Hello,

We build cleaning machines for parks and sell them through dealers. Several dealers ask for a driverless, battery-driven sweeper without a cab, for paths and squares that stay open to visitors. We expect to build about 100 a year.

It must pass a 1.4 m gate, fit a trailer bed 3.0 m long, stay under 2.0 m high and turn round within 7 m, measured over everything that sticks out. Our paving takes 750 kg, loaded. When travelling it should do 6 km/h, clear 60 mm of raised root and climb short ramps of 1 in 6 with a full load.

It should sweep at least 1.1 m wide, right up to kerbs, and survive touching one. It carries 100 kg or 150 litres of litter, whichever comes first, and 25 litres of water to lay the dust. One attendant must be able to empty it into a tub 450 mm high, or leave the full load at a collection point and send the machine on, without lifting gear. It must not empty or leave its load unless that attendant is present.

Children and dogs will walk into it. A touch at the front must stop it before they meet anything hard.

It runs 6 hours on a charge from our 48 V chargers, in rain and dust, with its electrics protected to IP45. It must carry our standard lidar (109 mm across, three M4 on an 84 mm circle), with a level view all round, and our 27-inch upright display (VESA 200 x 200, M6).

Dealers have ordinary hand tools, so wearing parts and fuses must be easy to reach.

We cut, fold, weld, machine and paint metal ourselves. Regular suppliers do castings, forgings, extrusions, plastics by moulding, forming or printing, rubber, foam, springs and circuit boards.

Please send us a design.

Regards,
Product manager

---

## What the limits leave

I size for 650 kg loaded. The worst cases are a full machine on a 1 in 6 ramp, a full box tipped out behind the rear axle, and a person or post met head-on.

## Getting 1.1 m of litter into a small mouth

| Option | At the brief's limits | Result |
|---|---|---|
| Suction nozzle across the full width | 1.1 × 0.09 m × 12 m/s = 4,280 m³/h, about 5 kW | 11 kWh lasts about 2 h |
| Two disc brushes, a roller and a narrow mouth | 0.316 × 0.09 m × 12 m/s = 1,230 m³/h, 1.5 kW | chosen |

The 520 mm discs sweep 1,270 mm and leave 230 mm between them, which the 660 mm roller covers. At 500 rpm the roller throws litter at 6.5 m/s over a rubber lip into a converging chute. Air carries it through a 125 mm duct into the box and leaves through a filter and the fan.

Each brush hangs on an arm with an upright pin, held centred by two springs and a cam. With the brush at rest the arm yields inward at 7 N m, about 32 N sideways at the brush axis (7 / 0.22 m). While it sweeps, its drag adds 9 N m, so a kerb folds it away at about 73 N.

## Leaving 100 kg behind without a crane

A fixed tipping hopper empties into a tub but cannot leave its load. A liner lifted out by hand would weigh 100 kg. I therefore give the box its own legs and castors, and carry it on a lifting cradle with a tipping fork.

- **Driving:** the level box stands on four load cells, with its castors 80 mm off the road.
- **Setting down:** two bolts are drawn and the cradle sinks 100 mm. The castors land after 80 mm. The last 20 mm lowers load cells, tines and connector away from the box, and the machine drives out.
- **Emptying:** the cradle rises 50 mm and the fork tips the box to 55°. The open door's edge is then the lowest point over the tub, at 536 mm.

At the start of tipping each 30 mm tine carries 255 N m, or 96 MPa (255 N m / 2.65 cm³). Its steel, S355, yields at more than three times that. With all the litter at the door, 165 kg hangs 0.65 m behind the rear axle: 1,050 N m. The battery sits near the front axle and alone returns 980 N m; the two brush heads add 2 × 200 N × 1.7 m = 680 N m, and cab and front axle more.

## Wheels that hold a line along the kerb

Differential drive with front castors would turn more tightly. But 7 m does not ask for that, and on a 1 in 20 cross slope free castors let the nose drift downhill with about 160 N (half of 650 kg / 20). I use steered front wheels and a bought rear drive axle with differential, motor and brake.

At full lock the outer wheel stands at 32° and the outer brush sweeps a radius of 3.0 m.

The frame has two 60 × 40 × 2.5 rails. With the whole 650 kg spread between the axles, each sees 506 N m, or 65 MPa. Eight rubber cone springs carry and locate the axles.

## What each axis needs and has

| Axis | Need | Available |
|---|---|---|
| Drive, 1 in 6 | 1,180 N × 0.19 m = 224 N m | 300 peak, 132 continuous |
| Steering, standing | 2 × 1,600 N × 0.25 × 0.1 m = 80 N m | 100 peak, 50 rated |
| Disc brush | 45 N × 0.5 × 0.25 m = 6 N m | 8 N m |
| Brush lift | about 200 N × 0.25 m = 50 N m | 104 N m |
| Roller lift | about 25 kg × 0.24 m = 59 N m | 2 kN × 0.125 to 0.21 m = 250 to 420 N m |
| Box lift | about 225 kg = 2.2 kN | 2 × 8 kN |
| Box tip | 165 kg × 0.41 m = 660 N m | 10 kN × 0.113 m = 1,130 N m |
| Door | about 6 kg × 0.2 m = 12 N m, plus litter | 190 N m |

The box lift has far more force than it needs. The roller's 14 N m must be proved in wet leaves. The latch bolts (200 N) move only while the box stands level and leaves them unloaded.

## Materials and processes at 100 a year

| Pieces | Material | Process and what it asks |
|---|---|---|
| Frame, cradle | S235 box tube | sawn, welded, powder-coated; sleeves where bolts clamp |
| Lugs, brackets | S235 plate | laser-cut; bores reamed in line after welding |
| Tipping fork | S355; latch shelf S235 | sawn, turned and laser-cut pieces, welded |
| Pickup hood, chute | stainless 304, 1.2 to 2 mm | laser-cut, folded, welded |
| Litter box | aluminium 5052 sheet, 6061 sections | cut, folded or rolled, welded |
| Body panels, brush covers | ABS, 3 mm | vacuum-formed, trimmed; large holes for heat movement |
| Panel straps, pods, seal shoes | PA12 | printed, so no tools |
| Water tanks | HDPE | rotomoulded; foam pads take up scatter |
| Pins; bearing bushes; front hubs | stainless 303; bronze or acetal; 6061 | turned |
| Bumper | polyurethane foam | moulded with its own skin |
| Flaps | EPDM | cut from sheet |

Injection moulding would need large two-sided tools for every body panel. Vacuum forming needs one single-sided mould each.

## Touching people

The bumper has 115 mm of foam behind a safety edge. I expect 70 mm of give, against about 40 mm to stop from a 0.3 m/s creep. The brushes stand further forward, so each head has a hollow rubber edge round its front. It gives 27 mm before the cover is met, against about 22 mm to stop from 0.2 m/s. From 0.3 m/s the head has to swing aside as well. The edge must therefore give more than 40 mm, at least 13 mm more than now; stopping tests must set the margin.

Lift, tipping, door and latches have power only while the attendant holds a key switch over.

## Power, leads and hoses

A 48 V, 230 Ah battery holds 11 kWh; at a mean 1,750 W that is 6.3 h. Stop buttons and safety edges drop two contactors in series, cut the actuators and let the brake close. A plug in the charging socket does the same.

Cables to the brushes follow the arms, with slack at the pivots. The box gets its power through a connector that mates upright, so setting down also unplugs it. Two tanks hold about 15 litres each up to their overflows.

The lidar stands on a mast, where its level beams pass about 40 mm over the box. The box hides its lower beams to the rear, so sonars and a camera watch there.

## Building it and keeping it running

The welded frame takes springs, brush links, pickup, cab equipment, lift and fork, then axles, front shell and brush heads. Leads are plugged through the side openings before the side panels close them. The box is built aside and rolled over the lowered fork.

The side panels of the cab come off with four screws each; behind them lie fuses and control box. The roller slides out to the right once the box is set down and the tail, the cab's right side panel, the right skirt, the hood's door and one arm are off. Once the box is tipped, the filter comes out with its hatch. Its 65 kg then lean out behind the pivot, and only the actuator keeps them from swinging down on whoever reaches in, so the fork needs a steel prop pinned at both ends.

## Check against the brief

| Target | Verdict |
|---|---|
| 1.4 m gate; 3.0 m long; 2.0 m high | met: 1.27, 2.72 and 1.82 m |
| 750 kg loaded | met on estimate: 517 + 100 + 30 = 647 kg, or 663 kg with the larger battery; to be weighed |
| Turn within 7 m | met: 6.0 m |
| 6 km/h | met: 7.2 km/h (100 rpm on 380 mm tyres) |
| 60 mm clearance, travelling | met: 80 mm under the castors; only rubber flaps hang lower |
| 1 in 6, full | to be tested: peak torque is enough, but at the ramp's foot the rear castors just touch and the raised bristles drag; the rear legs must stand 100 mm further forward, for 17 mm more room there (100 / 6) |
| Sweep 1.1 m | met: 1.27 m |
| Kerb contact | to be tested |
| 100 kg or 150 litres | met: 0.86 × 1.16 × 0.30 m under the filter is 300 litres |
| 25 litres of water | to be tested: about 27 litres lie between outlet and overflow, less whatever the float valves hold back |
| 450 mm tub | met: 536 mm |
| Leave the load | to be tested: 20 mm each side at the castor heads |
| Empty or leave the load only with attendant | met by the held key |
| Stop on touch | missed at the brush edges from 0.3 m/s (27 mm of give, 40 mm to stop); bumper to be tested |
| 6 h | to be tested: 6.3 h by calculation with a new battery; 4.4 h at full suction; for 6 h when aged to 80% it must hold at least 13.1 kWh (1.75 kW × 6 h / 0.8), about 16 kg and 53 mm of height more (280 mm × 2.1 / 11), so the control box above it must move up; the mean draw is still to be measured |
| 48 V charging | met for voltage; plug and pilot contacts still to be matched to your chargers |
| IP45 | to be tested |
| Lidar, display | both mounts fit; the level view all round is missed by about 3° to the rear, where the antenna's lead passes the lidar; the antenna must move to the cab roof, below the level beams, and its reception be tested there |
| Hand-tool service | met for disc brushes, fuses and filter; missed for the roller, which needs the box set down and three body panels off; a screwed door in the right skirt must let roller, arm and the hood's door out with the panels on |

The weak spots are mass, which is well over my 450 kg empty budget, the small reserve in the battery, the short give at the brush edges, the low castors at a ramp's foot, and the accuracy needed to drive back under a box. The short lift also rules out tall bins.

The model that follows has none of these changes yet. Brush edges, prop, rear legs, battery, antenna and skirt door all hold up its release.

design.py (build123d, millimetres) builds the pieces and their assembly, and ends with product, the parts list, where each made piece names the folder of its shop programs. Part 1 of 6:

FILE: design.py
"""Cabless autonomous park sweeper. The nose points to -y;"left" is the vehicle's left, +x."""
import math
from contextlib import contextmanager
from functools import cache

from build123d import *


# ---------------------------------------------------------------- main sizes
FRONT_Y, REAR_Y, TRACK, WHEEL_R, TYRE_W = 30, 1300, 800, 190, 110
HALF_W, SILL_Z, DECK_Z, WALL = 465, 100, 503, 3
SHUT_GAP, BOND, POD_BED = 2, 0.15, 0.6  # between panels; adhesive lines
PANEL_HOLE, BUSH_FLANGE = 12, 1  # a panel can shift 1.5 each way round its bushes, for heat and the frame's tolerance
SHELL_HOLE, SHELL_WASHER_T = 14, 2  # the bonded shell can shift 4 each way round its screws
FRONT_ARCH, REAR_ARCH = (40, 155, 258), (REAR_Y, 185, 220)  # y, z, radius
NOSE_SPLIT_Y, TAIL_SPLIT_Y, TAIL_SILL_Z = -146, 1640, 125
PILLAR_FOOT = [(590, 560), (596, 518), (635, DECK_Z)]  # the cab's rear edge runs into the deck line
ARM_GAP = [(205, 285), (215, 322), (325, 322), (345, 160)]  # x, z: the brush arms leave the nose here
TUBE_SLOT_X, TUBE_SLOT_Z = 88, 335
FACE_FOOT, FACE_LEAN = (0, -155, 810), math.degrees(math.atan(0.4))
WINDOW_W, WINDOW_H = 372, 590
MAST_Y, MAST_TOP_Z, LIDAR_D, LIDAR_H = 448, 1668, 109, 78
CAMERA_Y, CAMERA_Z, CAMERA_D = 84, 1508, 108
CAMERA_LEAD_AT, ANTENNA_LEAD_R, STRIP_LEAD_AT, EDGE_LEAD_AT = (0, 160, 1495), 61, (-30, 542), (110, 40)
DEPTH_CAMERA_AT, LIGHT_SENSOR_AT, CHIN_HOLE_AT = (0, 88, 1412), (125, 86, 1410), (0, -198, 712)
SONAR_DIP, DEPTH_CAMERA_DIP = 40, 52  # from square to the skin: the sonars look level, and the depth camera 30 degrees down, at the road from the brushes on
SONAR_SEAT_D, SONAR_SUNK = 44, 10
CHEEK_SCREWS = {"shoulder": (310, -85, 768), "pillar": (304, 88, 1242), "roof": (411, 560, 1475), "crease": (454, 404, 801)}
BROW_LINE = [(289, 128, 1412), (294, 181, 1457), (307, 262, 1489), (335, 398, 1521)]
REFLECTOR_AT, RUB_STRIP_AT = (110, 519), (575, 720)
RIVET_D, SKIRT_RIVETS, SKIN_RIVETS = 5, [(725, 455), (780, 455), (1130, 455), (650, 150)], [(y, 714) for y in (910, 965, 1020)]
SONAR_AT = [(0, -243, 660), (288, -195, 658)]
NOSE_CAMERA_AT, GRILLE_AT = (0, -376, 496), (285, -316, 440)
POD_AT, CHEEK_SONAR_AT, STOP_AT = (388, 440, 1388), (412, 459, 1239), (442, 655, 1353)
SIDE_SONAR_AT, PORT_AT = (485, 732), (472, 624)  # y, z on the flat of the skirt
BUMPER_Y, BUMPER_BACK_Y, BUMPER_Z, PLATE_Z = -478, -348, 226, 210
BUMPER_FOAM, BUMPER_PLATE, BUMPER_BEAM_T, BUMPER_SCREWS = 115, (330, 104, 2), 8, [(0, -19), (0, 19)]  # soft foam behind edge and number plate gives 70
BUMPER_SEAT_Y = BUMPER_Y + BUMPER_FOAM + BUMPER_PLATE[2]
BRUSH_X, BRUSH_Y, BRUSH_R, BRUSH_TILT = 375, -448, 260, 7
COVER_R, COVER_Z, CAP_R, CAP_Z, EDGE_R = 178, 294, 82, 376, 204  # heights over the bristle tips
BOX_Y0, BOX_Y1, BOX_Z0, BOX_Z1, BOX_NOSE_R = 735, 2000, 680, 1665, 330
BOX_X, BOX_KNEE_Y, BOX_FALL = 432, 1620, 8  # half width over the walls; the roof falls behind the knee
BOX_SONAR_AT = (925, 1500)
SKIN_SCREWS = [*[(y, 730) for y in range(800, 1851, 350)], (1000, 1600), (1880, 1575)]
SKIN_BEAD = ((1750, 680), 915, 88, 85)  # centre, radius, start and sweep of the arc pressed into each skin
LEG_X, LEG_Y, LEG_D, LEG_BEND_R, LEG_FOOT_Z = 510, (850, 1825), 38, 76, 230
LEG_PLATE_T, LEG_REACH = 6, 160
LEG_RISE = BOX_Z0 - LEG_PLATE_T - LEG_D // 2 - LEG_FOOT_Z
CAB_NET = [  # control net of the left half: rows from under the nose crease over face and roof, each from the middle outward
    [(0, -414, 471), (120, -411, 471), (235, -396, 471), (345, -360, 470), (440, -255, 472), (497, -61, 488), (520, 200, 492), (550, 520, 492)],
    [(0, -348, 563), (115, -346, 563), (220, -333, 563), (312, -301, 561), (387, -220, 562), (448, -51, 572), (476, 219, 577), (526, 539, 577)],
    [(0, -247, 653), (112, -248, 656), (211, -241, 656), (280, -213, 650), (325, -160, 653), (384, -10, 660), (450, 243, 663), (516, 553, 662)],
    [(0, -199, 700), (110, -199, 700), (210, -199, 700), (266, -195, 702), (298, -132, 709), (361, 30, 725), (435, 268, 731), (507, 568, 731)],
    [(0, -167, 780), (110, -167, 780), (210, -167, 780), (268, -167, 780), (303, -111, 780), (359, 54, 780), (425, 273, 780), (496, 562, 780)],
    [(0, -131, 870), (110, -131, 870), (210, -131, 870), (268, -131, 870), (303, -75, 869), (355, 91, 869), (417, 311, 869), (493, 599, 870)],
    [(0, -67, 1030), (110, -67, 1030), (210, -67, 1030), (268, -67, 1030), (303, -11, 1029), (353, 156, 1029), (418, 375, 1029), (500, 661, 1031)],
    [(0, -3, 1190), (110, -3, 1190), (210, -3, 1190), (268, -3, 1190), (303, 53, 1189), (353, 220, 1183), (419, 438, 1177), (503, 723, 1173)],
    [(0, 53, 1330), (110, 53, 1330), (210, 53, 1330), (268, 53, 1330), (303, 109, 1330), (355, 275, 1308), (414, 494, 1287), (488, 781, 1263)],
    [(0, 81, 1400), (110, 81, 1400), (210, 81, 1400), (268, 81, 1400), (304, 137, 1400), (358, 302, 1369), (413, 521, 1340), (475, 810, 1301)],
    [(0, 105, 1460), (110, 105, 1460), (210, 105, 1460), (266, 112, 1450), (305, 166, 1438), (357, 326, 1418), (415, 545, 1380), (471, 825, 1330)],
    [(0, 195, 1520), (110, 195, 1518), (210, 200, 1512), (277, 211, 1499), (325, 256, 1477), (372, 395, 1448), (424, 590, 1408), (471, 840, 1355)],
    [(0, 400, 1567), (120, 400, 1565), (225, 402, 1557), (309, 411, 1541), (369, 436, 1516), (404, 520, 1474), (438, 659, 1432), (473, 854, 1381)],
    [(0, 600, 1602), (130, 600, 1599), (245, 600, 1591), (339, 603, 1575), (406, 611, 1549), (432, 655, 1498), (454, 744, 1452), (475, 869, 1401)],
    [(0, 790, 1619), (135, 790, 1616), (255, 790, 1608), (359, 790, 1594), (434, 791, 1570), (453, 800, 1515), (465, 834, 1468), (474, 889, 1420)],
]
# Shut lines between the panels, on the +x side
CHIN = [(0, -210, 695), (90, -210, 696), (170, -208, 697), (223, -201, 702), (259, -185, 717), (277, -163, 734)]
FACE_EDGE = [(273, -159, 735), (284, -125, 785), (289, -86, 865), (290, -30, 1000), (291, 45, 1180), (293, 105, 1320), (295, 142, 1395), (300, 186, 1441), (316, 267, 1474), (346, 402, 1506), (368, 511, 1528), (377, 576, 1542)]
ROOF_EDGE = [(0, 656, 1600), (120, 654, 1598), (229, 646, 1590), (310, 628, 1576), (355, 604, 1559), (377, 576, 1542)]
ROOF_JOINT = [(377, 576, 1542), (386, 641, 1552), (396, 713, 1562)]
ROOF_REAR = [(0, 715, 1608), (150, 715, 1604), (279, 715, 1593), (354, 713, 1579), (396, 713, 1562)]
HOOD_JOINT = [(280, -159, 735), (305, -120, 719), (331, -78, 701), (361, -41, 677), (393, -16, 644), (426, 0, 605), (457, 10, 563)]
NOSE_CREASE = [(0, -374, 517), (66, -373, 517), (133, -369, 518), (199, -360, 519), (264, -342, 519), (323, -312, 521), (370, -264, 524), (404, -207, 529), (427, -145, 535)]
WING_CREASE = [(427, -145, 535), (440, -95, 541), (450, -45, 546), (457, 11, 553)]
SIDE_CREASE = [(457, 11, 553), (462, 110, 577), (462, 208, 606), (462, 295, 650), (462, 364, 702), (462, 435, 785), (462, 487, 871), (462, 535, 995), (462, 575, 1120), (462, 612, 1195), (461, 672, 1232)]
LIGHT_LINE = [(309, -331, 522), (352, -297, 524), (386, -256, 527), (412, -209, 531), (431, -158, 537), (446, -106, 542), (457, -53, 548), (464, 0, 554)]
NOSE_SEAM = [(426, -150, 534), (422, -150, 435), (419, -150, 330)]
NOSE_ARCH = [(419, -150, 330), (405, -179, 292), (389, -202, 243), (377, -215, 195), (369, -218, 141)]
SKIRT_PLAN = [  # control points round the lower body: x, y, share of the nose's setback, share of the deck's shoulder
    (0, -380, 1, 0), (110, -378, 1, 0), (215, -364, 1, 0), (318, -332, 1.2, 0), (402, -240, 1, 0), (448, -95, 0.3, 0),
    *[(HALF_W, y, 0, 0) for y in (30, 150, 350, 520, 640, 720)], *[(HALF_W, y, 0, 1) for y in (820, 1000, 1250, 1460, 1560, 1640)],
    *[(x, 1705, 0, 1) for x in (400, 300, 150, 0)]]
SKIRT_LEVELS = [  # z, setback of the nose, shoulder, tuck under the sill
    (40, 46, 0, 22), (160, 44, 0, 0), (280, 38, 0, 0), (360, 30, 0, 0), (420, 21, 0, 0), (470, 11, 0, 0),
    (520, 0, 22, 0), (580, -12, 75, 0), *[(z, -20, 80, 0) for z in (660, 760, 880, 1010, 1150, 1290)]]
SKIRT_NET = [[(x - (shoulder * rear + tuck) * x / HALF_W * (y < 1700 or x >= 400), y + back * nose - (shoulder + tuck) * (y > 1700), z)
              for x, y, nose, rear in SKIRT_PLAN] for z, back, shoulder, tuck in SKIRT_LEVELS]
SIDE_VIEW, FRONT_VIEW, REAR_VIEW = Plane.YZ, Plane.XZ, Plane((0, 0, 0), (-1, 0, 0), (0, 1, 0))
FACE_VIEW = Plane((0, 0, 0), (1, 0, 0), (0, -1, 1))
PATCH = {  # net, rows, columns, and the plane that each formed panel is drawn off
    "face": (CAB_NET, (2.2, 13.9), (-4.9, 4.9), FACE_VIEW), "hood": (CAB_NET, (0, 4.6), (-5.8, 5.8), Plane.XY),
    "cheek": (CAB_NET, (0.2, 14), (2.6, 7), SIDE_VIEW), "roof": (CAB_NET, (12.3, 14), (-4.7, 4.7), Plane.XY),
    "nose": (SKIRT_NET, (0, 7.2), (-5.7, 5.7), FRONT_VIEW), "skirt": (SKIRT_NET, (0, 13), (4.2, 17.6), SIDE_VIEW),
    "tail": ([row[::-1] for row in SKIRT_NET[::-1]], (6.3, 13), (-4.4, 4.4), REAR_VIEW)}

# ---------------------------------------------------------------- frame
RAIL_X, RAIL_W, RAIL_H, RAIL_Z, RAIL_Y = 200, 40, 60, 360, (-235, 1694)
RAIL_TOP, RAIL_OUT = RAIL_Z + RAIL_H, RAIL_X + RAIL_W / 2
FLOOR_T, END_T, RAIL_WALL, CROSS_WALL = 2, 8, 2.5, 2
FLOOR_Z, OUTRIGGER_Z, OUTRIGGER_END = RAIL_TOP + FLOOR_T, RAIL_TOP - RAIL_W / 2, HALF_W - WALL - END_T
OUTRIGGER_Y, GUIDE_X, GUIDE_Y = (290, 590, 860), 290, (1140, 1520)
BULKHEAD_Y, BULKHEAD_T, TUBE, TUBE_WALL, STUD_L = 572, 2, 30, 1.5, 77
BACK_Y = BULKHEAD_Y + BULKHEAD_T
POST_X, POST_Y, SIDE_TUBE_X, SHELF_Z, TOP_Z, POST_DEPTH = 370, BACK_Y + TUBE / 2, 250, 760, 1430, 88
PILLAR_STUD = (POST_Y, 1000)
SKIRT_SCREWS = [*[(y, OUTRIGGER_Z) for y in (*OUTRIGGER_Y, GUIDE_Y[1])], PILLAR_STUD]
TAIL_SCREWS = [(x, RAIL_Z + RAIL_H / 2) for x in (-RAIL_X, RAIL_X)]
TAIL_BAR_AT, TAIL_BAR, TAIL_BAR_SCREWS = (0, 1705, 175), (560, 16, 8), [(x, 0) for x in (-268, 0, 268)]  # the tail's foot is screwed to a bar under the rails' ends
TAIL_CORNER = (432, 1668, 200)  # and each corner to a strap on the skirt
TAIL_SONARS, TAIL_CAMERA, TAIL_LAMPS = [(-130, 300), (130, 300)], (0, 390), [(-240, 335), (240, 335)]
NOSE_FIX, ROOF_FIX = (310, -165), [(358, 1470), (312, 1520)]
DECK_STUDS = [(RAIL_X, 640), (420, OUTRIGGER_Y[2]), (420, GUIDE_Y[1])]
DECK_POST, DECK_T = 54, 2  # the deck lies low in the skirts, so that the lowered cradle leaves 30 for a finger
DECK_UNDER = RAIL_TOP + DECK_POST
FLOOR_GROMMETS, BULKHEAD_GROMMETS = [(275, 225), (335, 234), (275, -75), (140, -170), (395, 232)], [(130, 1365), (410, 465)]
ISOLATOR_AT = (-390, 665)  # on the deck's open front corner
KEY_SWITCH_AT = (432, -115, 478)  # on the left wing, 750 ahead of all that the box and its legs sweep
MAST_FOOT_Z, MAST_BOLT_Z, MAST_CLAMP_Z, LIDAR_SCREW_PCD = TOP_Z + 4, 1455, 1475, 84
END_WASHER_T, THICK_WASHER_T = 4, 5
VESA = 200  # VESA 200 x 200, M6

# ---------------------------------------------------------------- running gear
SPRING_PITCH, SEAT_Z, SPRING_H, SPRING_THREAD = 90, 240, 60, 12
BEAM_X, BEAM_W, BEAM_H, FORK_T, KINGPIN_X = 250, 50, 80, 10, 305
KNUCKLE_W, KNUCKLE_H = 45, 72
HUB_X, HUB_L, WHEEL_FACE_X, WHEEL_PCD = 350, 60, 398, 100  # wheel face 4 x 100, M12
STEER_ARM, STEER_Z = (-12, 120), 194  # the ball from the kingpin; the top of the arms
PITMAN_Y, PITMAN, STEER_SCREWS = 85, (18, 100), (90, 50, (0, 10))
TIE_L = math.dist((KINGPIN_X + STEER_ARM[0], FRONT_Y + STEER_ARM[1]), (PITMAN[0], PITMAN_Y + PITMAN[1]))
TIE_BAR_L, PITMAN_HUB_L, STEER_RANGE = 214, 45, 43  # at full lock the outer wheel stands at 32 degrees, the inner at 42
TRACTION_AT = (125, 10)  # the motor's axis from the axle's
TORQUE_LINK_X, TORQUE_LINK_Z = 108, (215, RAIL_Z - 30)  # a link from the gearbox to a cross tube takes driving and braking torque off the rubber springs

# ---------------------------------------------------------------- brush arms
LINK_X, LINK_ROOT, LINK_TIP, LINK_PITCH = 130, (-35, 220), (-282, 180), 100
LOWER_RISE, BRUSH_LIFT = 40, 11  # the links converge, so that a brush levels out as its front edge rises 80
WEAR = 3  # degrees that the brushes go on down, into a dip or as their bristles wear
LOWER_ROOT = (LINK_ROOT[0], LINK_ROOT[1] + LOWER_RISE)
HANGER_IN, HANGER_T, BRUSH_RAM_X = 56, 4, 77
HANGER_OUT = HANGER_IN + 2 * HANGER_T
HORN_X, RELIEF_X, RELIEF_POST, RELIEF_ANCHOR = 24, 44, 34, (-200, 400)  # a spring of 150 N leaves about 45 N of a head's weight on its bristles
RELIEF_FOOT = (LINK_TIP[0] - RELIEF_POST, LINK_TIP[1])
SWING_AT, SWING_RANGE = (-125, 218), (-15, 25)  # the pin from the brush's axis; a wall or post folds the head 60 inward, well within the legs' width, a blow from ahead back and outward
LUG_Z, LUG_T, ARM_Z, ARM_T = (142, 206), 6, 180, 6
LUG_ROOT = LINK_X + HANGER_OUT / 2 - BRUSH_X - SWING_AT[0]
# Two springs press a lever on a flat cam of the arm: it stays in the middle up to 15 N m outward, against the brush's drag of 9, and up to 7 N m inward.
CAM_X, CAM_Y, CAM_R, LEVER_PIVOT, LEVER_THROW, LEVER_BUSH_D = -26, (-35, 40), 20, (-30, 110), 13, 18
SPRING_POST, SPRING_ANCHOR, SPRING_Z = (-70, 88), (-70, -48), (161, 193)
STOP_D, STOP_R, STOP_ANGLE, STOP_SLOT = 12, 40, 55, 14  # a dowel in a slot of the arm ends both ways
SPRING_EYE, RELIEF_EYE = 6, 4.1  # from a pin's axis to the middle of the wire round it
SWING_SPRING_L = math.dist(SPRING_POST, SPRING_ANCHOR) + 2 * SPRING_EYE
RELIEF_SPRING_L = math.dist(RELIEF_FOOT, RELIEF_ANCHOR) + 2 * RELIEF_EYE
CORE_Z, CORE_T, BRUSH_PCD, BRUSH_MOTOR_PCD, DRUM_D, DRUM_T = 126, 22, 90, 72, 250, 1.5
COVER_POSTS = [(0, -108), (-94, 54), (94, 54)]
RAIL_D, RAIL_R, TOUCH_Z, RAIL_ARC, RAIL_TURN, JET_R, JET_TURN = 16, 154, 258, 130, -6, 152, -36  # the rail's tube lies far back under the cover; all that stands out is hollow rubber

# ---------------------------------------------------------------- pickup and air
ROLLER_AT, ROLLER_D, ROLLER_L, ROCKER_PIVOT = (750, 125), 250, 660, (990, 220)
ROLLER_WEAR, ROLLER_LIFT = 8, 18.3  # degrees: 32 down as the bristles wear, 80 up to travel
ROCKER_X, ROCKER_T, ROLLER_MOTOR_AT, ROLLER_MOTOR_PCD, HOUSING_PCD, SKID_R = 362, 8, (1024, 282), 84, 70, 52
TORQUE_TUBE_Y, LEVER_TIP, ROLLER_RAM_FOOT, ROLLER_RAM_X = 935, (850, 385), (640, 385), -50
TORQUE_TUBE_AT, IDLER_PCD = (TORQUE_TUBE_Y, ROCKER_PIVOT[1]), 64
BELT_X, PULLEY_D, ROLLER_PIN_X = 396, 64.8, 324  # HTD 8M, 26 teeth
GUARD_X, GUARD_DEPTH, GUARD_POSTS = 371, 71, [(832, 172), (942, 235)]
HOOD_X, HOOD_T, HOOD_SIDE_T, HOOD_BOLT_X, HOOD_Y = 335, 1.2, 2, 305, (440, 910)
# The roller throws at 6.5 m/s, over a rubber lip and into the mouth of a chute. At the fan's full 1250 m3/h the air
# moves at 12 m/s in the mouth, 19 m/s at the chute's head and 30 m/s in the duct; light litter needs three quarters of that.
MOUTH_AT, MOUTH, CHUTE_LEAN, CHUTE_L, CHUTE_HEAD = (470, 110), (316, 90), 30, 170, (140, 130)
HOOD_KNEE_Y, HOOD_BACK_Y = 596, 892
HOOD_PATH = [MOUTH_AT, (HOOD_KNEE_Y, MOUTH_AT[1] + (HOOD_KNEE_Y - MOUTH_AT[0]) * math.tan(math.radians(CHUTE_LEAN))),
             (HOOD_KNEE_Y, 266), (670, 340), (814, 340), (HOOD_BACK_Y, 262), (HOOD_BACK_Y, SILL_Z)]
FLAP_Z, FLAP_FOOT_Z, FLAP_T, STRIP_T, FLAP_PITCH = SILL_Z + 12, 8, 6, 2, 290  # only rubber hangs under the sills' level
CROSS_FLAP_Z, SIDE_FLAP_SCREWS = 150, [(y, FLAP_Z) for y in (530, 680, 815, 872)]
LIP_SLOPE, LIP_L, LIP_BAR = 40, 150, (24, 5)
HOOD_DOOR_SCREWS = [(575, 205), (575, 280), (900, 280), (901, 168)]
DUCT_D, DUCT_Y, DUCT_BEND, PORT_Z, FAN_X, FAN_PCD, FAN_PORT_D = 125, 400, 130, 1200, 235, 230, 160
EXHAUST = (125, -270, -160)  # half width, foot and head, from the fan's axis
SEAL_T, SEAL_FREE, PORT_FLANGE_T, PORT_RIM = 16, 25, 3, 20  # all foam seals are squeezed by about a third, and drawn at their free thickness
SHOE_T, SHOE_SKIRT = 8, 30
HATCH_T, HATCH_GAP, HATCH_SEAL_FREE, HATCH_HOLE = 3, 2, 3, 14
HATCH_Y = BOX_Y0 - HATCH_GAP - HATCH_T
HATCH_X, HATCH_Z = (-110, 117, 413), (942, 1131, 1320)
HATCH_SCREWS = [(x, z) for x in HATCH_X for z in HATCH_Z if (x, z) != (HATCH_X[1], HATCH_Z[1])]
PORT_END, PORT_TUBE_Z = HATCH_Y - SHOE_T - SEAL_T - PORT_FLANGE_T, 1105  # a tube across the bulkhead, under the ports, takes the seals' push

# ---------------------------------------------------------------- box lift and tipping
CRADLE_Z, CRADLE_Y, CRADLE_TIES, LIFT_RANGE = 646, (825, 1778), (1060, 1698), (-100, 50)
CRADLE_UNDER, CRADLE_W, TIP_BEARER_W = CRADLE_Z - RAIL_H / 2, 50, 100
GUIDE_SLEEVE_L, GUIDE_ROD_L, GUIDE_SOCKET_D, CRADLE_EDGE_Y = 120, 315, 25.2, (835, 1695)
LOAD_CELL_Y = (LEG_Y[0], 1700)  # the level box stands on four cells alone: tines and bolts are FORK_PLAY clear of it
LIFT_Y, LIFT_FOOT_Z, LIFT_HEAD_Z = 1440, 140, CRADLE_UNDER - 30
TIP_Y, TIP_FOOT, TIP_HEAD, TIP_RANGE = 1750, (CRADLE_TIES[0], 380), (1530, BOX_Z0 - 30), 100
TIP_EMPTY = 55  # the box empties at this angle, into a tub up to 500 high; the rest of the range is for washing out and for the filter
BIG_FORK, BIG_LUG_T, SMALL_FORK, SMALL_LUG_T = 32, 8, 22, 5
TIP_BOSS_L, TIP_ARM_T, TIP_BEAM_Y, TIP_BEARER_Y = 60, 10, 1620, 1670
TIP_ARM_X = GUIDE_X - (TIP_BOSS_L + TIP_ARM_T) / 2 - 0.3
TINE_X, TINE_D, POCKET_W, POCKET_WALL, POCKET_Y, FORK_PLAY = 205, 30, 50, 10, (1652, 1904), 1
POCKET_OUT, TINE_Z = TINE_X + TINE_D / 2 + 2 * FORK_PLAY + POCKET_WALL, BOX_Z0 - POCKET_WALL - FORK_PLAY - TINE_D / 2
LATCH_X, LATCH_Y, LATCH_D, LATCH_STROKE = 142, sum(POCKET_Y) / 2, 16, 20
LATCH_SHELF_Z, LATCH_SHELF_T, DOCK_Z, DOCK_T, DOCK_FLANGE, DOCK_PINS, DOCK_PIN_L = TINE_Z - TINE_D / 2, 4, BOX_Z0 + 6, 8, 4, 36, 8
BOX_T, BOX_FLOOR_Z, BOX_BACK_Y, BATTEN_Y = 2, BOX_Z0 + 30, 1900, 1400
LEG_PAD_X, LEG_BOLTS = 385, (40, 65)
BOX_IN = BOX_X - BOX_T
DOOR_HINGE, DOOR_LEVER, DOOR_RAM_FOOT, DOOR_HINGE_X, DOOR_RANGE = (1925, 1070), (1995, 1000), (1935, 1450), (-280, 0, 280), 105  # the middle hinge takes the actuator's thrust
# Off the vehicle the door is opened by hand: the release pin is drawn from the lever, and put back through the rod's eye at DOOR_STAY to hold the door up.
DOOR_STAY, HANDLE_AT, HANDLE_PITCH, DOOR_RIB_Z = (1926, 760), (140, 760), 120, 718
DOORWAY, DOOR_SEAL_T, DOOR_SEAL_FREE = (380, BOX_FLOOR_Z + BOX_T, 1025), 7, 10  # half width, sill, head
BAFFLE_SLOPE, BAFFLE_T = 40, 1.5  # from the door's head up to the roof: however far the box is tipped, no wall holds litter back
BAFFLE_L = (BOX_Z1 - BOX_T - DOORWAY[2] - BAFFLE_T * math.cos(math.radians(BAFFLE_SLOPE))) / math.sin(math.radians(BAFFLE_SLOPE))
RIB_W, RIB_H, FRONT_RIB_Z, UPRIGHT_X, DOOR_SPINE = 40, 20, (920, 1337), -85, (40, 30)  # the ribs keep the front wall on the port seals against the fan's suction
WALL_WINDOW = [(1850, 1130, 30), (1850, 1560, 30), (1600, 1610, 200), (1280, 1610, 30)]  # over the baffle, behind the skins: the way to the leads there
CASTOR_R, CASTOR_NECK, CASTOR_AXLE, STEM_BOLT_Z = 50, 20, (-32, -100), 30
LANDING = CASTOR_R - CASTOR_AXLE[1] - LEG_FOOT_Z  # the lift at which the castors meet the road
SET_DOWN = LANDING - LIFT_RANGE[0]

# ---------------------------------------------------------------- supply and controls
BATTERY_Y, BATTERY, SLIDE_X, SLIDE_T, SLIDE_PITCH = 85, (450, 390, 280), 165, 12, 330  # the slides lie close beside the rails
TANK_AT, TANK, STRAP_X, STRAP_FOOT_Y, STRAP_TOP_Z = (240, 444), (290, 240, 296), 134, 300, 782
TANK_GAP, TANK_PAD_FREE, DRAIN_AT = 8, 12, (-408, 180)  # foam pads take up the moulding's scatter; the drain cock is reached through the wheel arch
STRAP_Y, STRAP_Z = TANK_AT[1] - TANK[1] / 2 - TANK_GAP, FLOOR_Z + TANK[2] + TANK_GAP
TRAY_Y, TRAY, TRAY_T, LID_POST, GASKET_FREE = 165, (560, 260, 119), 3, 120, 6
TRAY_BOLTS, TRAY_POSTS, TRAY_GROMMETS = (2 * SIDE_TUBE_X, 130), (452, 228), [(y, 72) for y in (-84, -28, 28, 84)]
BOARD, BOARD_HOLES, BOARD_AT = (100, 70, 1.6), (90, 60), (165, -62)
BOARD_PLUGS = [(-34, 26), (28, 28), *[(x, -27) for x in (-32, -19, -6, 5, 18, 29)]]  # supply, CAN, brake, pump, two strips, two lamps
UNITS = {  # width, depth, height, thread, pitch of the screws both ways
    "Motor driver": (50, 100, 62, 4, 0, 80), "Actuator driver": (70, 100, 50, 4, 0, 80), "Converter": (130, 80, 45, 4, 110, 0),
    "Safety relay": (45, 100, 60, 4, 0, 80), "Fuse block": (120, 60, 35, 4, 100, 0), "Computer": (220, 170, 70, 5, 190, 140),
    "Router": (130, 90, 36, 4, 110, 0), "Sonar hub": (110, 70, 30, 4, 90, 0), "Traction controller": (200, 150, 60, 5, 170, 120),
    "Main fuse": (40, 100, 32, 5, 0, 80), "Branch fuse": (40, 80, 32, 5, 0, 60), "Isolator": (66, 66, 45, 5, 0, 52), "Contactor": (110, 90, 70, 5, 90, 0),
    "Pump": (80, 150, 20, 5, 0, 120), "Speaker": (110, 60, 90, 5, 80, 0), "Box connector": (110, 60, 20, 4, 90, 0), "Accessory fuses": (50, 190, 35, 4, 0, 110),
    "Box latch": (76, 44, 30, 5, 0, 30), "Dock socket": (90, 40, 22, 4, 70, 0), "Dock plug": (90, 34, 25, 5, 74, 0),
    "Cab fan": (120, 120, 45, 4, 105, 105), "Tray fan": (80, 80, 32, 4, 71.5, 71.5), "Tray filter": (80, 80, 14, 4, 71.5, 71.5)}
SOCKETS = {  # keyed sockets on a unit's top: in a row, rows
    "Motor driver": (3, 1), "Actuator driver": (4, 3), "Converter": (5, 1), "Safety relay": (3, 5), "Fuse block": (5, 1), "Computer": (14, 1),
    "Router": (3, 1), "Sonar hub": (5, 3), "Traction controller": (7, 1), "Box connector": (7, 1), "Accessory fuses": (1, 9)}
STUDS = {"Main fuse": [(0, -30), (0, 30)], "Branch fuse": [(0, -25), (0, 25)], "Isolator": [(0, -20), (0, 20)],
         "Contactor": [(0, -25), (0, 25)], "Fuse block": [(-40, 15), (40, 15)]}
TERMINAL_COVER, AIR_WAYS = 12, {"Cab fan": 114, "Tray fan": 74, "Tray filter": 74}
IN_TRAY = {"Motor driver": [(x, 58) for x in (-185, -115, 45, 115, 185)], "Actuator driver": [(-35, 58)],
           "Converter": [(-15, -65)], "Safety relay": [(83, -55)], "Fuse block": [(-160, -65)]}
ON_BULKHEAD = {"Computer": [(-235, 1105)], "Router": [(-255, 1290)], "Traction controller": [(-235, 885)], "Sonar hub": [(265, 835)], "Accessory fuses": [(-405, 920)],
               "Cab fan": [(0, 1333)]}
# The cab fan blows 150 m3/h in through the bulkhead, and out at the nose's grilles and gaps: 430 W warm it by 9 K. Two more blow 70 m3/h through the control box, along the drivers' fins: 100 W, 4 K.
TRAY_VENTS = [(-100, 54), (100, 54)]
ON_TRAY_FRONT, ON_TRAY_REAR = {"Tray fan": TRAY_VENTS}, {"Tray filter": TRAY_VENTS}
ON_BOX = {"Box connector": [(-250, 1420)]}
ON_FORK = {"Box latch": [(LATCH_X, LATCH_Y), (-LATCH_X, LATCH_Y)], "Dock socket": [(0, TIP_Y)]}
BACK_LEADS_AT, SONAR_LEAD_AT = [(400, 1330), (150, 1330)], (1945, 1558)
SHAKER_LEAD_AT, LEVEL_SONAR_AT = (400, 420), (150, 400)  # across and up the baffle; sweeping ends when the heap nears the sonar, or when the load cells read 100 kg
ON_FLOOR = {"Main fuse": [(-350, -65)], "Branch fuse": [(-350, 60)], "Contactor": [(-335, 152)], "Pump": [(350, 110)], "Speaker": [(0, -235)]}


# ---------------------------------------------------------------- features
CUT = Mode.SUBTRACT
ALONG = {"X": Plane.YZ, "Y": Plane.ZX, "Z": Plane.XY}


def rod(d, start, end, at=((0, 0),), axis="Z", mode=Mode.ADD):
    """Round bosses along an axis; at holds the other two coordinates, in the order x, y, z."""
    plane = ALONG[axis]
    spots = [(b, a) if axis == "Y" else (a, b) for a, b in at]
    add([Solid.make_cylinder(d / 2, end - start, Plane(plane.from_local_coords((a, b, start)), plane.x_dir, plane.z_dir)) for a, b in spots], mode=mode)


def holes(d, at=((0, 0),), axis="Z", start=-2500, end=2500):
    rod(d, start, end, at, axis, CUT)


def block(x0, x1, y0, y1, z0, z1, r=0, axis=Axis.Z, mode=Mode.ADD):
    solid = Solid.make_box(x1 - x0, y1 - y0, z1 - z0, Plane((x0, y0, z0)))
    add(solid.fillet(r, solid.edges().filter_by(axis)) if r else solid, mode=mode)


def profile(*corners):
    """A closed sketch through corners (a, b) or (a, b, radius)."""
    with BuildSketch(mode=Mode.PRIVATE) as sketch:
        with BuildLine():
            Polyline(*[c[:2] for c in corners], close=True)
        make_face()
        for a, b, r in (c for c in corners if len(c) > 2):
            fillet(sketch.vertices().sort_by_distance((a, b, 0))[0], r)
    return sketch.sketch


def both_sides(*half):
    """Corners of a sketch that is symmetric about its upright axis."""
    return [*half, *[(-c[0], *c[1:]) for c in half[::-1]]]


def lobes(*circles):
    """A sketch round circles (a, b, radius), given anticlockwise, joined by their tangents."""
    touch = []
    for (a, b, r), (c, d, s) in zip(circles, circles[1:] + circles[:1]):
        touch.append(math.atan2(d - b, c - a) - math.acos((r - s) / math.hypot(c - a, d - b)))
    with BuildSketch(mode=Mode.PRIVATE) as sketch:
        with BuildLine():
            arcs = [CenterArc((a, b), r, math.degrees(touch[k - 1]), math.degrees(touch[k] - touch[k - 1]) % 360) for k, (a, b, r) in enumerate(circles)]
            for first, second in zip(arcs, arcs[1:] + arcs[:1]):
                Line(first @ 1, second @ 0)
        make_face()
    return sketch.sketch


def prism(sketch, start, end, plane=Plane.XY, mode=Mode.ADD):
    extrude(plane.offset(start) * sketch, end - start, dir=plane.z_dir, mode=mode)


def plate(sketch, t):
    """A flat piece that stands across x, so that it serves on either side."""
    prism(sketch, -t / 2, t / 2, Plane.YZ)


def spun(*corners, mode=Mode.ADD):
    """Corners (r, z) revolved about z."""
    revolve(Plane.XZ * profile(*corners), Axis.Z, mode=mode)


def folded(path, t, r):
    """The section of a folded sheet: its face follows the path, its metal lies to the left. A corner may name its own inside radius."""
    points = [Vector(*p[:2]) for p in path]
    ways = [(b - a).normalized() for a, b in zip(points, points[1:])]
    face, back = [], []
    for k, p in enumerate(points):
        before, after = ways[max(k - 1, 0)], ways[min(k, len(ways) - 1)]
        q = p + Vector(0, 0, 1).cross(before + after) * (t / (1 + before.dot(after)))
        turn, inside = before.cross(after).Z, path[k][2] if len(path[k]) > 2 else r
        ends = k in (0, len(points) - 1)
        face.append((p.X, p.Y) if ends else (p.X, p.Y, inside + t * (turn > 0)))
        back.append((q.X, q.Y) if ends else (q.X, q.Y, inside + t * (turn < 0)))
    return profile(*face, *back[::-1])


def box_tube(w, h, wall, start, end, axis):
    """Hollow section; w lies along the next axis and h along the one after."""
    with BuildSketch(mode=Mode.PRIVATE) as section:
        RectangleRounded(w, h, wall + 1)
        RectangleRounded(w - 2 * wall, h - 2 * wall, 1, mode=CUT)
    prism(section.sketch, start, end, ALONG[axis])


def hexagon(across, start, end, mode=Mode.ADD):
    prism(profile(*ring(2 * across / math.sqrt(3), 6)), start, end, mode=mode)


def ring(d, count, first=0, at=(0, 0)):
    return [(at[0] + d / 2 * math.cos(a), at[1] + d / 2 * math.sin(a)) for a in (math.radians(first + 360 * k / count) for k in range(count))]


def grid(w, h, at=(0, 0)):
    return sorted({(at[0] + i * w / 2, at[1] + j * h / 2) for i in (-1, 1) for j in (-1, 1)})


def mirrored(piece):
    with BuildPart() as p:
        add(piece)
        mirror(about=Plane.YZ, mode=Mode.REPLACE)
    return p.part


# ---------------------------------------------------------------- body surfaces
def blend(points, t):
    """The point at t on the uniform cubic B-spline over these control points."""
    i = min(max(int(t), 0), len(points) - 2)
    f, b, c = t - i, points[i], points[i + 1]
    a = points[i - 1] if i else [2 * p - q for p, q in zip(b, c)]
    d = points[i + 2] if i + 2 < len(points) else [2 * q - p for p, q in zip(b, c)]
    return [((1 - f) ** 3 * p + (3 * f ** 3 - 6 * f * f + 4) * q + (3 * f * (1 + f - f * f) + 1) * r + f ** 3 * s) / 6 for p, q, r, s in zip(a, b, c, d)]


def rib(net, u):
    half = [blend(column, u) for column in zip(*net)]
    return [(-x, y, z) for x, y, z in half[:0:-1]] + half


def across(net, u, columns):
    """Points and outward normals along one rib of a net."""
    here, ahead, mid = rib(net, u), rib(net, u + 0.001), len(net[0]) - 1
    for v in columns:
        p = Vector(blend(here, mid + v))
        yield p, (Vector(blend(here, mid + v + 0.001)) - Vector(blend(here, mid + v - 0.001))).cross(Vector(blend(ahead, mid + v)) - p).normalized()


def stations(start, end):
    count = max(round(3 * (end - start)), 5)
    return [start + (end - start) * k / count for k in range(count + 1)]


def surface(net, rows, columns, plane, depth):
    """The loft through the net's ribs, depth under the outside, in the plane's coordinates."""
    ribs = [[plane.to_local_coords(p - n * depth) for p, n in across(net, u, stations(*columns))] for u in stations(*rows)]
    return Shell.make_loft([Wire([Edge.make_spline(r, parameters=list(range(len(r))))]) for r in ribs]).face()


def slab(net, rows, columns, plane=Plane.XY, outer=0, inner=WALL):
    top, bottom = (surface(net, rows, columns, plane, depth) for depth in (outer, inner))
    rims = [Face.make_surface_from_curves(a, b) for a, b in zip(top.edges(), bottom.edges())]
    return Solid(Shell([top, bottom, *rims])).fix()


def seat(net, near):
    """The tangent plane of the outside nearest a point: z outward, x level."""
    u, v, span = (len(net) - 1) / 2, 0, max(len(net), len(net[0])) - 1
    for _ in range(6):
        us = [a for a in (u + span * k / 16 for k in range(-16, 17)) if 0 <= a <= len(net) - 1]
        vs = [b for b in (v + span * k / 16 for k in range(-16, 17)) if abs(b) <= len(net[0]) - 1]
        ribs = {a: rib(net, a) for a in us}
        u, v = min(((a, b) for a in us for b in vs), key=lambda c: math.dist(blend(ribs[c[0]], len(net[0]) - 1 + c[1]), near))
        span /= 5
    p, n = next(across(net, u, [v]))
    return Plane(p, Vector(0, 0, 1).cross(n), n).location


def trim_line(plane, *runs):
    """A panel's outline seen along its pull: runs of points on the body (or in the plane), joined by straight lines."""
    runs = [[Vector(*tuple(plane.to_local_coords(Vector(p)))[:2]) if len(p) == 3 else Vector(p) for p in run] for run in runs]
    edges = [Edge.make_spline(r, parameters=list(range(len(r)))) if len(r) > 2 else Edge.make_line(*r) for r in runs if len(r) > 1]
    edges += [Edge.make_line(a[-1], b[0]) for a, b in zip(runs, runs[1:] + runs[:1]) if (a[-1] - b[0]).length > 0.01]
    return Face(Wire(edges))


def flip(line):
    return [(-p[0], *p[1:]) for p in line[::-1]]


def whole(line):
    return flip(line)[:-1] + line


def arch(y, z, r, start, end):
    return [(y + r * math.cos(a), z + r * math.sin(a)) for a in (math.radians(start + (end - start) * k / 12) for k in range(13))]


def panel(name, *runs):
    add(slab(*PATCH[name]))
    prism(trim_line(PATCH[name][3], *runs), -2500, 2500, mode=Mode.INTERSECT)


def pierce(name, d, near, at=((0, 0),)):
    """Holes square to a panel."""
    net, _, _, plane = PATCH[name]
    place = plane.location.inverse() * seat(net, near)
    add([place * Solid.make_cylinder(d / 2, 20, Plane((a, b, -12))) for a, b in at], mode=CUT)


# ---------------------------------------------------------------- shell
FACE = Pos(FACE_FOOT) * Rot(90 - FACE_LEAN, 0, 0) * Pos(0, WINDOW_H / 2, 0)  # the middle of the window: z outward, y up the slope
GRILLE_HOLE, GRILLE = 5, [(0, 0), *[spot for k in range(1, 5) for spot in ring(21 * k, 6 * k)]]


def make_face_panel():
    local = FACE_VIEW.location.inverse()
    with BuildPart() as p:
        panel("face", whole(CHIN[:-1] + FACE_EDGE[:1]), FACE_EDGE, whole(ROOF_EDGE)[::-1], flip(FACE_EDGE))
        low, high = ((local * FACE * Pos(0, k * WINDOW_H / 2, 0)).position.Y for k in (-1, 1))
        prism(profile(*both_sides((WINDOW_W / 2, low, 16), (WINDOW_W / 2, high, 16))), 0, 2000, mode=CUT)
        with BuildSketch(Plane((0, (local * seat(CAB_NET, (0, MAST_Y, 1575))).position.Y, 0))):
            Ellipse(36, 26)  # the mast's pillar passes
        extrude(amount=2000, mode=CUT)
        pierce("face", 14, CAMERA_LEAD_AT)  # camera leads
        pierce("face", 14, DEPTH_CAMERA_AT)
        pierce("face", 20, LIGHT_SENSOR_AT)
        for near in (CHIN_HOLE_AT, *both_sides(BROW_LINE[0])):
            pierce("face", 5, near)
    return p.part


def make_hood():
    with BuildPart() as p:
        panel("hood", whole(NOSE_CREASE + WING_CREASE[1:3]), HOOD_JOINT[::-1], whole(CHIN)[::-1], flip(HOOD_JOINT)[::-1])
        for near in whole(SONAR_AT):
            pierce("hood", SONAR_SEAT_D, near)
    return p.part


@cache
def make_left_cheek():
    """The cheeks are the service panels: fuses, control box, computer, pump and duct hose lie behind them."""
    with BuildPart() as p:
        panel("cheek", HOOD_JOINT, SIDE_CREASE, ROOF_JOINT[::-1], FACE_EDGE[:0:-1] + HOOD_JOINT[:1])
        pierce("cheek", 14, POD_AT)
        pierce("cheek", 20, CHEEK_SONAR_AT)
        pierce("cheek", 22, STOP_AT)  # IEC 60947-5-1 mounting hole
        for near in CHEEK_SCREWS.values():
            pierce("cheek", PANEL_HOLE, near)
    return p.part


def make_right_cheek():
    return mirrored(make_left_cheek())


def make_roof_band():
    with BuildPart() as p:
        panel("roof", whole(ROOF_EDGE), ROOF_JOINT, whole(ROOF_REAR)[::-1], flip(ROOF_JOINT))
        holes(5, grid(560, 0, (0, 700)))  # drains
    return p.part


def make_nose():
    lower = [[p] for p in ARM_GAP[::-1] + flip(ARM_GAP)[::-1]]
    with BuildPart() as p:
        panel("nose", whole(NOSE_CREASE[:-1] + NOSE_SEAM[:1]), NOSE_SEAM, NOSE_ARCH, *lower, flip(NOSE_ARCH), flip(NOSE_SEAM))
        with BuildSketch():
            with Locations(*grid(2 * TUBE_SLOT_X, 0, (0, TUBE_SLOT_Z))):
                RectangleRounded(70, 38, 10)
        extrude(amount=500, mode=CUT)
        pierce("nose", 14, NOSE_CAMERA_AT)
        for near in both_sides(GRILLE_AT):
            pierce("nose", GRILLE_HOLE, near, GRILLE)
    return p.part


@cache
def skirt_panel():
    crease = [(y + SHUT_GAP * 0.7, z - SHUT_GAP * 0.7) for _, y, z in SIDE_CREASE]
    dip = lambda wheel, z: math.degrees(math.asin((wheel[1] - z) / wheel[2]))
    front = arch(*FRONT_ARCH, -dip(FRONT_ARCH, SILL_Z), math.degrees(math.acos((NOSE_SPLIT_Y - FRONT_ARCH[0]) / FRONT_ARCH[2])))
    rear = arch(*REAR_ARCH, -dip(REAR_ARCH, TAIL_SILL_Z), 180 + dip(REAR_ARCH, SILL_Z))
    with BuildPart() as p:
        panel("skirt", [(y, z - SHUT_GAP) for _, y, z in WING_CREASE[:3]], crease, PILLAR_FOOT, [(TAIL_SPLIT_Y, DECK_Z), (TAIL_SPLIT_Y, TAIL_SILL_Z)], rear, front)
        holes(PANEL_HOLE, SKIRT_SCREWS)
        holes(20, [SIDE_SONAR_AT])
        holes(44, [PORT_AT])
        holes(6, [STRIP_LEAD_AT])
        for spot in SKIRT_RIVETS:
            pierce("skirt", RIVET_D, (HALF_W, *spot))
    return p.part


def make_left_skirt():
    with BuildPart() as p:
        add(skirt_panel())
        pierce("skirt", 22, KEY_SWITCH_AT)  # IEC 60947-5-1 mounting hole
    return p.part


def make_right_skirt():
    return mirrored(skirt_panel())


def make_tail():
    with BuildPart() as p:
        add(slab(*PATCH["tail"]))
        block(-500, 500, TAIL_SILL_Z, DECK_Z, TAIL_SPLIT_Y + SHUT_GAP, 1800, mode=Mode.INTERSECT)
        block(-360, 360, DECK_UNDER + DECK_T, DECK_Z + 30, TAIL_SPLIT_Y, 1800, 20, mode=CUT)  # a finger's room under the cradle
        holes(PANEL_HOLE, TAIL_SCREWS)
        pierce("tail", PANEL_HOLE, TAIL_BAR_AT, TAIL_BAR_SCREWS)
        for near in both_sides(TAIL_CORNER):
            pierce("tail", PANEL_HOLE, near)
        holes(20, TAIL_SONARS)
        holes(14, [TAIL_CAMERA, *TAIL_LAMPS])
    return p.part


def make_window():
    with BuildPart() as p:
        with BuildSketch():
            RectangleRounded(WINDOW_W + 24, WINDOW_H + 10, 20)
        extrude(amount=3)
    return p.part


def make_window_ledge():
    with BuildPart() as p:
        block(-WINDOW_W / 2, WINDOW_W / 2, -5, 5, 0, 5, 4)
    return p.part


def make_display_trim():
    """The bright strip along the screen's foot, with its two tabs."""
    with BuildPart() as p:
        block(-165, 165, -9, 9, 0, 1.5, 2)
        for x in (-82, 82):
            block(x - 6, x + 6, 0, 30, 0, 1.5, 2)
    return p.part


def make_sonar_seat():
    with BuildPart() as p:
        rod(SONAR_SEAT_D - 0.2, -22, 0)
        for d, start in ((27, -SONAR_SUNK), (20.2, -50)):
            add(Solid.make_cylinder(d / 2, 60, Plane(Rot(SONAR_DIP, 0, 0) * Pos(0, 0, start))), mode=CUT)
    return p.part


def depth_camera_seat():
    return Pos(0, -3, 15) * Rot(DEPTH_CAMERA_DIP, 0, 0)


def make_depth_camera_housing():
    with BuildPart() as p:
        with BuildSketch(Plane(depth_camera_seat()).offset(12)):
            RectangleRounded(144, 34, 6)
        extrude(amount=-46)
        split(bisect_by=Plane.XY)
        with BuildSketch(Plane(depth_camera_seat())):
            RectangleRounded(132.6, 26.6, 10)
        extrude(amount=12, mode=CUT)
        holes(14, end=18)
    return p.part


def scribe(near, *patches):
    """Fits a piece to the shell, with room for the adhesive; what stays is the solid nearest that point."""
    for patch in patches:
        add(slab(*patch, outer=-BOND, inner=WALL + BOND), mode=CUT)
    add(min(solids(), key=lambda s: s.distance_to(near)), mode=Mode.REPLACE)


def mast_form(inset):
    top, foot = MAST_TOP_Z + 18, 1540
    with BuildPart() as p:
        with BuildSketch(Plane.XZ.offset(-MAST_Y)):
            with BuildLine():
                flare = Spline((57.5 - inset, top), (72 - inset, 1636), (90 - 1.1 * inset, 1592), (112 - 1.3 * inset, 1562), (135 - 1.4 * inset, foot))
                Polyline(flare @ 0, (0, top), (0, foot), flare @ 1)
            make_face()
        revolve(axis=Axis((0, MAST_Y, 0), (0, 0, 1)))
    return p.part


def mast_moulding():
    with BuildPart() as p:
        add(mast_form(0))
        add(mast_form(2.5), mode=CUT)
        scribe((0, MAST_Y, MAST_TOP_Z), (CAB_NET, (11.3, 13.2), (-1.6, 1.6)))
    return p.part


def make_mast_cover():
    with BuildPart() as p:
        add(mast_moulding())
        holes(5, [(0, MAST_Y + ANTENNA_LEAD_R)])
    return p.part


def cowl_form(inset):
    with BuildPart() as p:
        for y, w, h, z in ((CAMERA_Y + 16, 150, 104, -10), (CAMERA_Y + 50, 184, 124, -18), (CAMERA_Y + 130, 170, 116, -10), (CAMERA_Y + 245, 90, 60, 6)):
            with BuildSketch(Plane.XZ.offset(inset - y)):
                with Locations((0, CAMERA_Z + z)):
                    Ellipse(w / 2 - inset, h / 2 - inset)
        loft()
        rod(CAMERA_D - 2 * inset, CAMERA_Y + 4, CAMERA_Y + 150, [(0, CAMERA_Z)], "Y")
        add(Solid.make_cone(CAMERA_D / 2 - inset, 38 - inset, 95 - inset, Plane((0, CAMERA_Y + 150, CAMERA_Z), (0, 0, 1), (0, 1, 0))))
        if inset:
            split(bisect_by=Plane.XZ.offset(-CAMERA_Y - 32), keep=Keep.BOTTOM)
    return p.part


def make_camera_cowl():
    with BuildPart() as p:
        add(cowl_form(0))
        add(cowl_form(WALL), mode=CUT)
        scribe((0, CAMERA_Y, CAMERA_Z), (CAB_NET, (8.6, 12.2), (-1.4, 1.4)))
        holes(84, [(0, CAMERA_Z)], "Y", 0, CAMERA_Y + 28)
        holes(60, [(0, CAMERA_Z + 8)], "Y", 0, CAMERA_Y + 33)
    return p.part


def make_camera_ring():
    with BuildPart() as p:
        spun((45, 0), (54, 0), (54, 4), (52, 6), (47, 6), (45, 4))
    return p.part


def make_side_pod():
    with BuildPart() as p:
        spun((8, 11), (18, 11), (18, 32), (34, 18), (34, 3), (27, 3), (27, 0), (40, 0), (38, 20, 14), (20, 36), (15.1, 36), (15.1, 14), (8, 14))
    return p.part

def make_antenna_dish():
    with BuildPart() as p:
        spun((8.5, 12), (20, 12), (20, 0), (66, 0), (132, 42), (132, 48), (126.6, 48), (126, 47), (126, 45.2), (126.6, 45), (126.6, 43), (65, 4), (26, 4), (26, 18), (8.5, 18))
        holes(4.5, ring(LIDAR_SCREW_PCD, 3, 90))
        holes(7, [(0, ANTENNA_LEAD_R)])  # antenna lead and drain
    return p.part


@cache
def bumper_form():
    with BuildPart() as p:
        for z, w, h in ((0, 428, 156), (BUMPER_BACK_Y - BUMPER_Y, 366, 142)):
            with BuildSketch(Plane.XY.offset(z)):
                RectangleRounded(w, h, 38)
        loft()
        fillet(p.edges().group_by(Axis.Z)[-1], 16)
    return p.part


def make_bumper():
    """Self-skinning polyurethane foam."""
    depth = BUMPER_BACK_Y - BUMPER_Y
    with BuildPart() as p:
        add(bumper_form())
        with BuildSketch():
            RectangleRounded(BUMPER_PLATE[0] + 4, BUMPER_PLATE[1] + 4, 20)
        extrude(amount=depth - BUMPER_FOAM, taper=3, mode=CUT)
        add(Solid.make_cone(7, 4, depth, Plane((*EDGE_LEAD_AT, 0))), mode=CUT)
        add([Solid.make_cone(9, 8, depth - BUMPER_FOAM + 8, Plane((*spot, 0))) for spot in BUMPER_SCREWS], mode=CUT)  # room for the clinch nuts
    return p.part


def make_bumper_plate():
    with BuildPart() as p:
        with BuildSketch():
            RectangleRounded(*BUMPER_PLATE[:2], 20)
        extrude(amount=BUMPER_PLATE[2])
        holes(8.7, BUMPER_SCREWS)
        holes(14, [EDGE_LEAD_AT])
    return p.part


def make_number_plate():
    with BuildPart() as p:
        with BuildSketch():
            RectangleRounded(284, 66, 8)
        extrude(amount=1)
    return p.part


@cache
def cover_form(inset):
    with BuildPart() as p:
        top = CAP_Z - COVER_Z - inset
        spun((0, -40), (COVER_R + 1 - inset, -40), (COVER_R - 3 - inset, -inset, 10 - inset), (CAP_R + 3 - inset, -inset, 5 + inset), (CAP_R - 3 - inset, top, 7 - inset), (0, top))
    return p.part


def make_brush_cover():
    with BuildPart() as p:
        add(cover_form(0))
        add(cover_form(WALL), mode=CUT)
        split(bisect_by=Plane.XY.offset(-24))
        holes(PANEL_HOLE, COVER_POSTS)
    return p.part


def box_outline(grow):
    """The litter box from the side."""
    tail_z = BOX_Z1 - (BOX_Y1 - BOX_KNEE_Y) * math.tan(math.radians(BOX_FALL))
    return profile((BOX_Y0 - grow, BOX_Z0 + 8 - grow, 30 + grow), (BOX_Y1 + grow, BOX_Z0 + 8 - grow, 130 + grow), (BOX_Y1 + grow, tail_z + grow, 40 + grow),
                   (BOX_KNEE_Y, BOX_Z1 + grow, 1500 + grow), (BOX_Y0 - grow, BOX_Z1 + grow, BOX_NOSE_R + grow))


@cache
def box_skin_form(inset):
    with BuildPart() as p:
        extrude(Plane.XY.offset(-15) * box_outline(7 - inset), HALF_W - BOX_X + 15 - inset, dir=(0, 0, 1), taper=5)
        fillet(p.edges().group_by(Axis.Z)[-1], 22 - inset)
        with BuildLine(mode=Mode.PRIVATE) as arc:
            CenterArc(*SKIN_BEAD)
        with BuildSketch(Plane.XY.offset(HALF_W - BOX_X - inset)):
            SlotArc(arc.edge(), 32 + inset / 4)
        extrude(amount=-2.5, taper=76, mode=CUT)
    return p.part


@cache
def make_left_box_skin():
    with BuildPart() as p:
        add(box_skin_form(0))
        add(box_skin_form(WALL), mode=CUT)
        split(bisect_by=Plane.XY)
        holes(20, [BOX_SONAR_AT])
        holes(PANEL_HOLE, SKIN_SCREWS)
        holes(RIVET_D, SKIN_RIVETS)
    return p.part


def make_right_box_skin():
    return mirrored(make_left_box_skin())


def cheek_seat(name):
    """Behind the cheek, at one of its screws."""
    return seat(CAB_NET, CHEEK_SCREWS[name]) * Pos(0, 0, -WALL - BOND)


def tail_seat():
    """Behind the tail, at the screw in its corner."""
    return seat(SKIRT_NET, TAIL_CORNER) * Pos(0, 0, -WALL - BOND)


def insert_hole(place, boss=0):
    """For the insert that takes a panel's screw."""
    plane = Plane(place * Rot(180, 0, 0))
    if boss:
        add(Solid.make_cylinder(boss / 2, 14, plane.offset(2)))
    add(Solid.make_cylinder(3.5, 15, plane.offset(-1)), mode=CUT)


def strap(rows, columns, screw=None, net=CAB_NET):
    """A strip bonded behind a shut line"""
    with BuildPart() as p:
        add(slab(net, rows, columns, outer=WALL + BOND, inner=WALL + BOND + 4.5))
        if screw:
            insert_hole(screw, 16)
    return p.part


def make_chin_strap():
    return strap((2.52, 3.4), (-1.2, 1.2))


def make_roof_strap():
    return strap((13.1, 13.5), (-1.2, 1.2))


def make_left_shoulder_strap():
    return strap((2.7, 4.2), (2.8, 4.3), cheek_seat("shoulder"))


def make_right_shoulder_strap():
    return mirrored(make_left_shoulder_strap())


def make_left_pillar_strap():
    return strap((6.6, 8.2), (3.3, 4.1), cheek_seat("pillar"))


def make_right_pillar_strap():
    return mirrored(make_left_pillar_strap())


def make_left_tail_strap():
    return strap((1.05, 1.65), (16.3, 17.85), tail_seat(), SKIRT_NET)


def make_right_tail_strap():
    return mirrored(make_left_tail_strap())


def make_crease_block():
    with BuildPart() as p:
        block(-120, 120, -390, -352, 506, 570)
        scribe((0, -352, 506), (CAB_NET, (0, 1.6), (-1.4, 1.4)), (SKIRT_NET, (5.2, 7.2), (-1.4, 1.4)))
        holes(30, [NOSE_CAMERA_AT[::2]], "Y")
    return p.part


@cache
def make_left_nose_block():
    x, y = NOSE_FIX
    with BuildPart() as p:
        prism(profile((x - 14, FLOOR_Z), (450, FLOOR_Z), (450, 610), (370, 610), (370, FLOOR_Z + 22, 20), (x - 14, FLOOR_Z + 22, 6)), -y - 12, -y + 12, Plane.XZ)
        scribe((x, y, FLOOR_Z), (CAB_NET, (0, 2.2), (3.6, 5.4)), (SKIRT_NET, (3.4, 7.6), (4, 5.6)))
        holes(7, [NOSE_FIX], "Z", FLOOR_Z, FLOOR_Z + 14)
    return p.part


def make_right_nose_block():
    return mirrored(make_left_nose_block())


@cache
def make_left_roof_block():
    with BuildPart() as p:
        prism(profile((350, 1445), (440, 1445), (440, 1600), (285, 1600), (285, 1515)), -BULKHEAD_Y, 22 - BULKHEAD_Y, Plane.XZ)
        scribe((ROOF_FIX[0][0], BULKHEAD_Y, ROOF_FIX[0][1]), (CAB_NET, (10.5, 13.6), (1.8, 6.6)))
        holes(7, ROOF_FIX, "Y", BULKHEAD_Y - 14, BULKHEAD_Y)
        insert_hole(cheek_seat("roof"))
    return p.part


def make_right_roof_block():
    return mirrored(make_left_roof_block())


@cache
def make_left_skirt_block():
    _, y, z = CHEEK_SCREWS["crease"]
    with BuildPart() as p:
        block(432, HALF_W - WALL - BOND, y - 14, y + 70, z - 40, z + 14)
        scribe((432, y, z), (CAB_NET, (3.2, 5.2), (5.8, 7)))
        insert_hole(cheek_seat("crease"))
    return p.part


def make_right_skirt_block():
    return mirrored(make_left_skirt_block())


# ---------------------------------------------------------------- frame
def unit_screws(name, at):
    return grid(*UNITS[name][4:], at)


def unit_holes(table, axis="Z", **span):
    for name, places in table.items():
        holes(UNITS[name][3] + 0.5, [spot for at in places for spot in unit_screws(name, at)], axis, **span)
        if name in AIR_WAYS:
            holes(AIR_WAYS[name], places, axis, **span)


def spring_spots(x, y):
    return grid(0, SPRING_PITCH, (x, y))


def make_rail():
    with BuildPart() as p:
        box_tube(RAIL_H, RAIL_W, RAIL_WALL, *RAIL_Y, "Y")
        holes(16.2, spring_spots(0, FRONT_Y) + spring_spots(0, REAR_Y))
    return p.part


def make_cross_tube():
    with BuildPart() as p:
        box_tube(RAIL_W, RAIL_H, CROSS_WALL, RAIL_W - RAIL_OUT, RAIL_OUT - RAIL_W, "X")
        holes(5)  # vent
    return p.part


def outrigger(end, d, x, wall=3):
    with BuildPart() as p:
        box_tube(RAIL_H, RAIL_W, wall, RAIL_OUT, end, "X")
        holes(d, [(x, 0)])
    return p.part


def make_outrigger():
    return outrigger(OUTRIGGER_END, 14.2, HOOD_BOLT_X, 2)


def make_rear_outrigger():
    return outrigger(OUTRIGGER_END, 38, GUIDE_X)


def make_guide_arm():
    return outrigger(GUIDE_X + 45, 38, GUIDE_X)


def make_end_plate():
    with BuildPart() as p:
        block(-RAIL_H / 2, RAIL_H / 2, -RAIL_W / 2, RAIL_W / 2, 0, END_T, 4)
        holes(6)
    return p.part


def make_spring_tower():
    with BuildPart() as p:
        box_tube(RAIL_H, RAIL_W, CROSS_WALL, -75, 75, "Y")
        holes(16.2, spring_spots(0, 0))
    return p.part


def make_spring_sleeve():
    """Sleeves, welded through the hollow sections and dressed flush, carry the bolts' preload."""
    return round_tube(16, 2.5, 2 * RAIL_H)


def make_hood_sleeve():
    return round_tube(14, 2.5, RAIL_W)


def make_shelf_sleeve():
    return round_tube(10, 1.5, TUBE)


def tapped_post(length, d=16):
    with BuildPart() as p:
        rod(d, 0, length)
        holes(6, start=length - 16)
        holes(5, start=length - 20)
    return p.part


def make_stud_post():
    return tapped_post(STUD_L)


def make_deck_post():
    return tapped_post(DECK_POST)


def make_floor():
    with BuildPart() as p:
        prism(profile(*both_sides((290, -275, 20), (380, -170, 40), (440, 0, 40), (440, BACK_Y, 3))), 0, FLOOR_T)
        holes(DUCT_D + 16, [(0, DUCT_Y)])
        holes(44, both_sides(*FLOOR_GROMMETS))
        holes(22, both_sides(*spring_spots(RAIL_X, FRONT_Y)))
        holes(16, [DRAIN_AT])
        holes(SHELL_HOLE, both_sides(NOSE_FIX))
        holes(6.6, both_sides((STRAP_X, STRAP_FOOT_Y), *grid(0, SLIDE_PITCH, (SLIDE_X, BATTERY_Y))))
        unit_holes(ON_FLOOR)
    return p.part
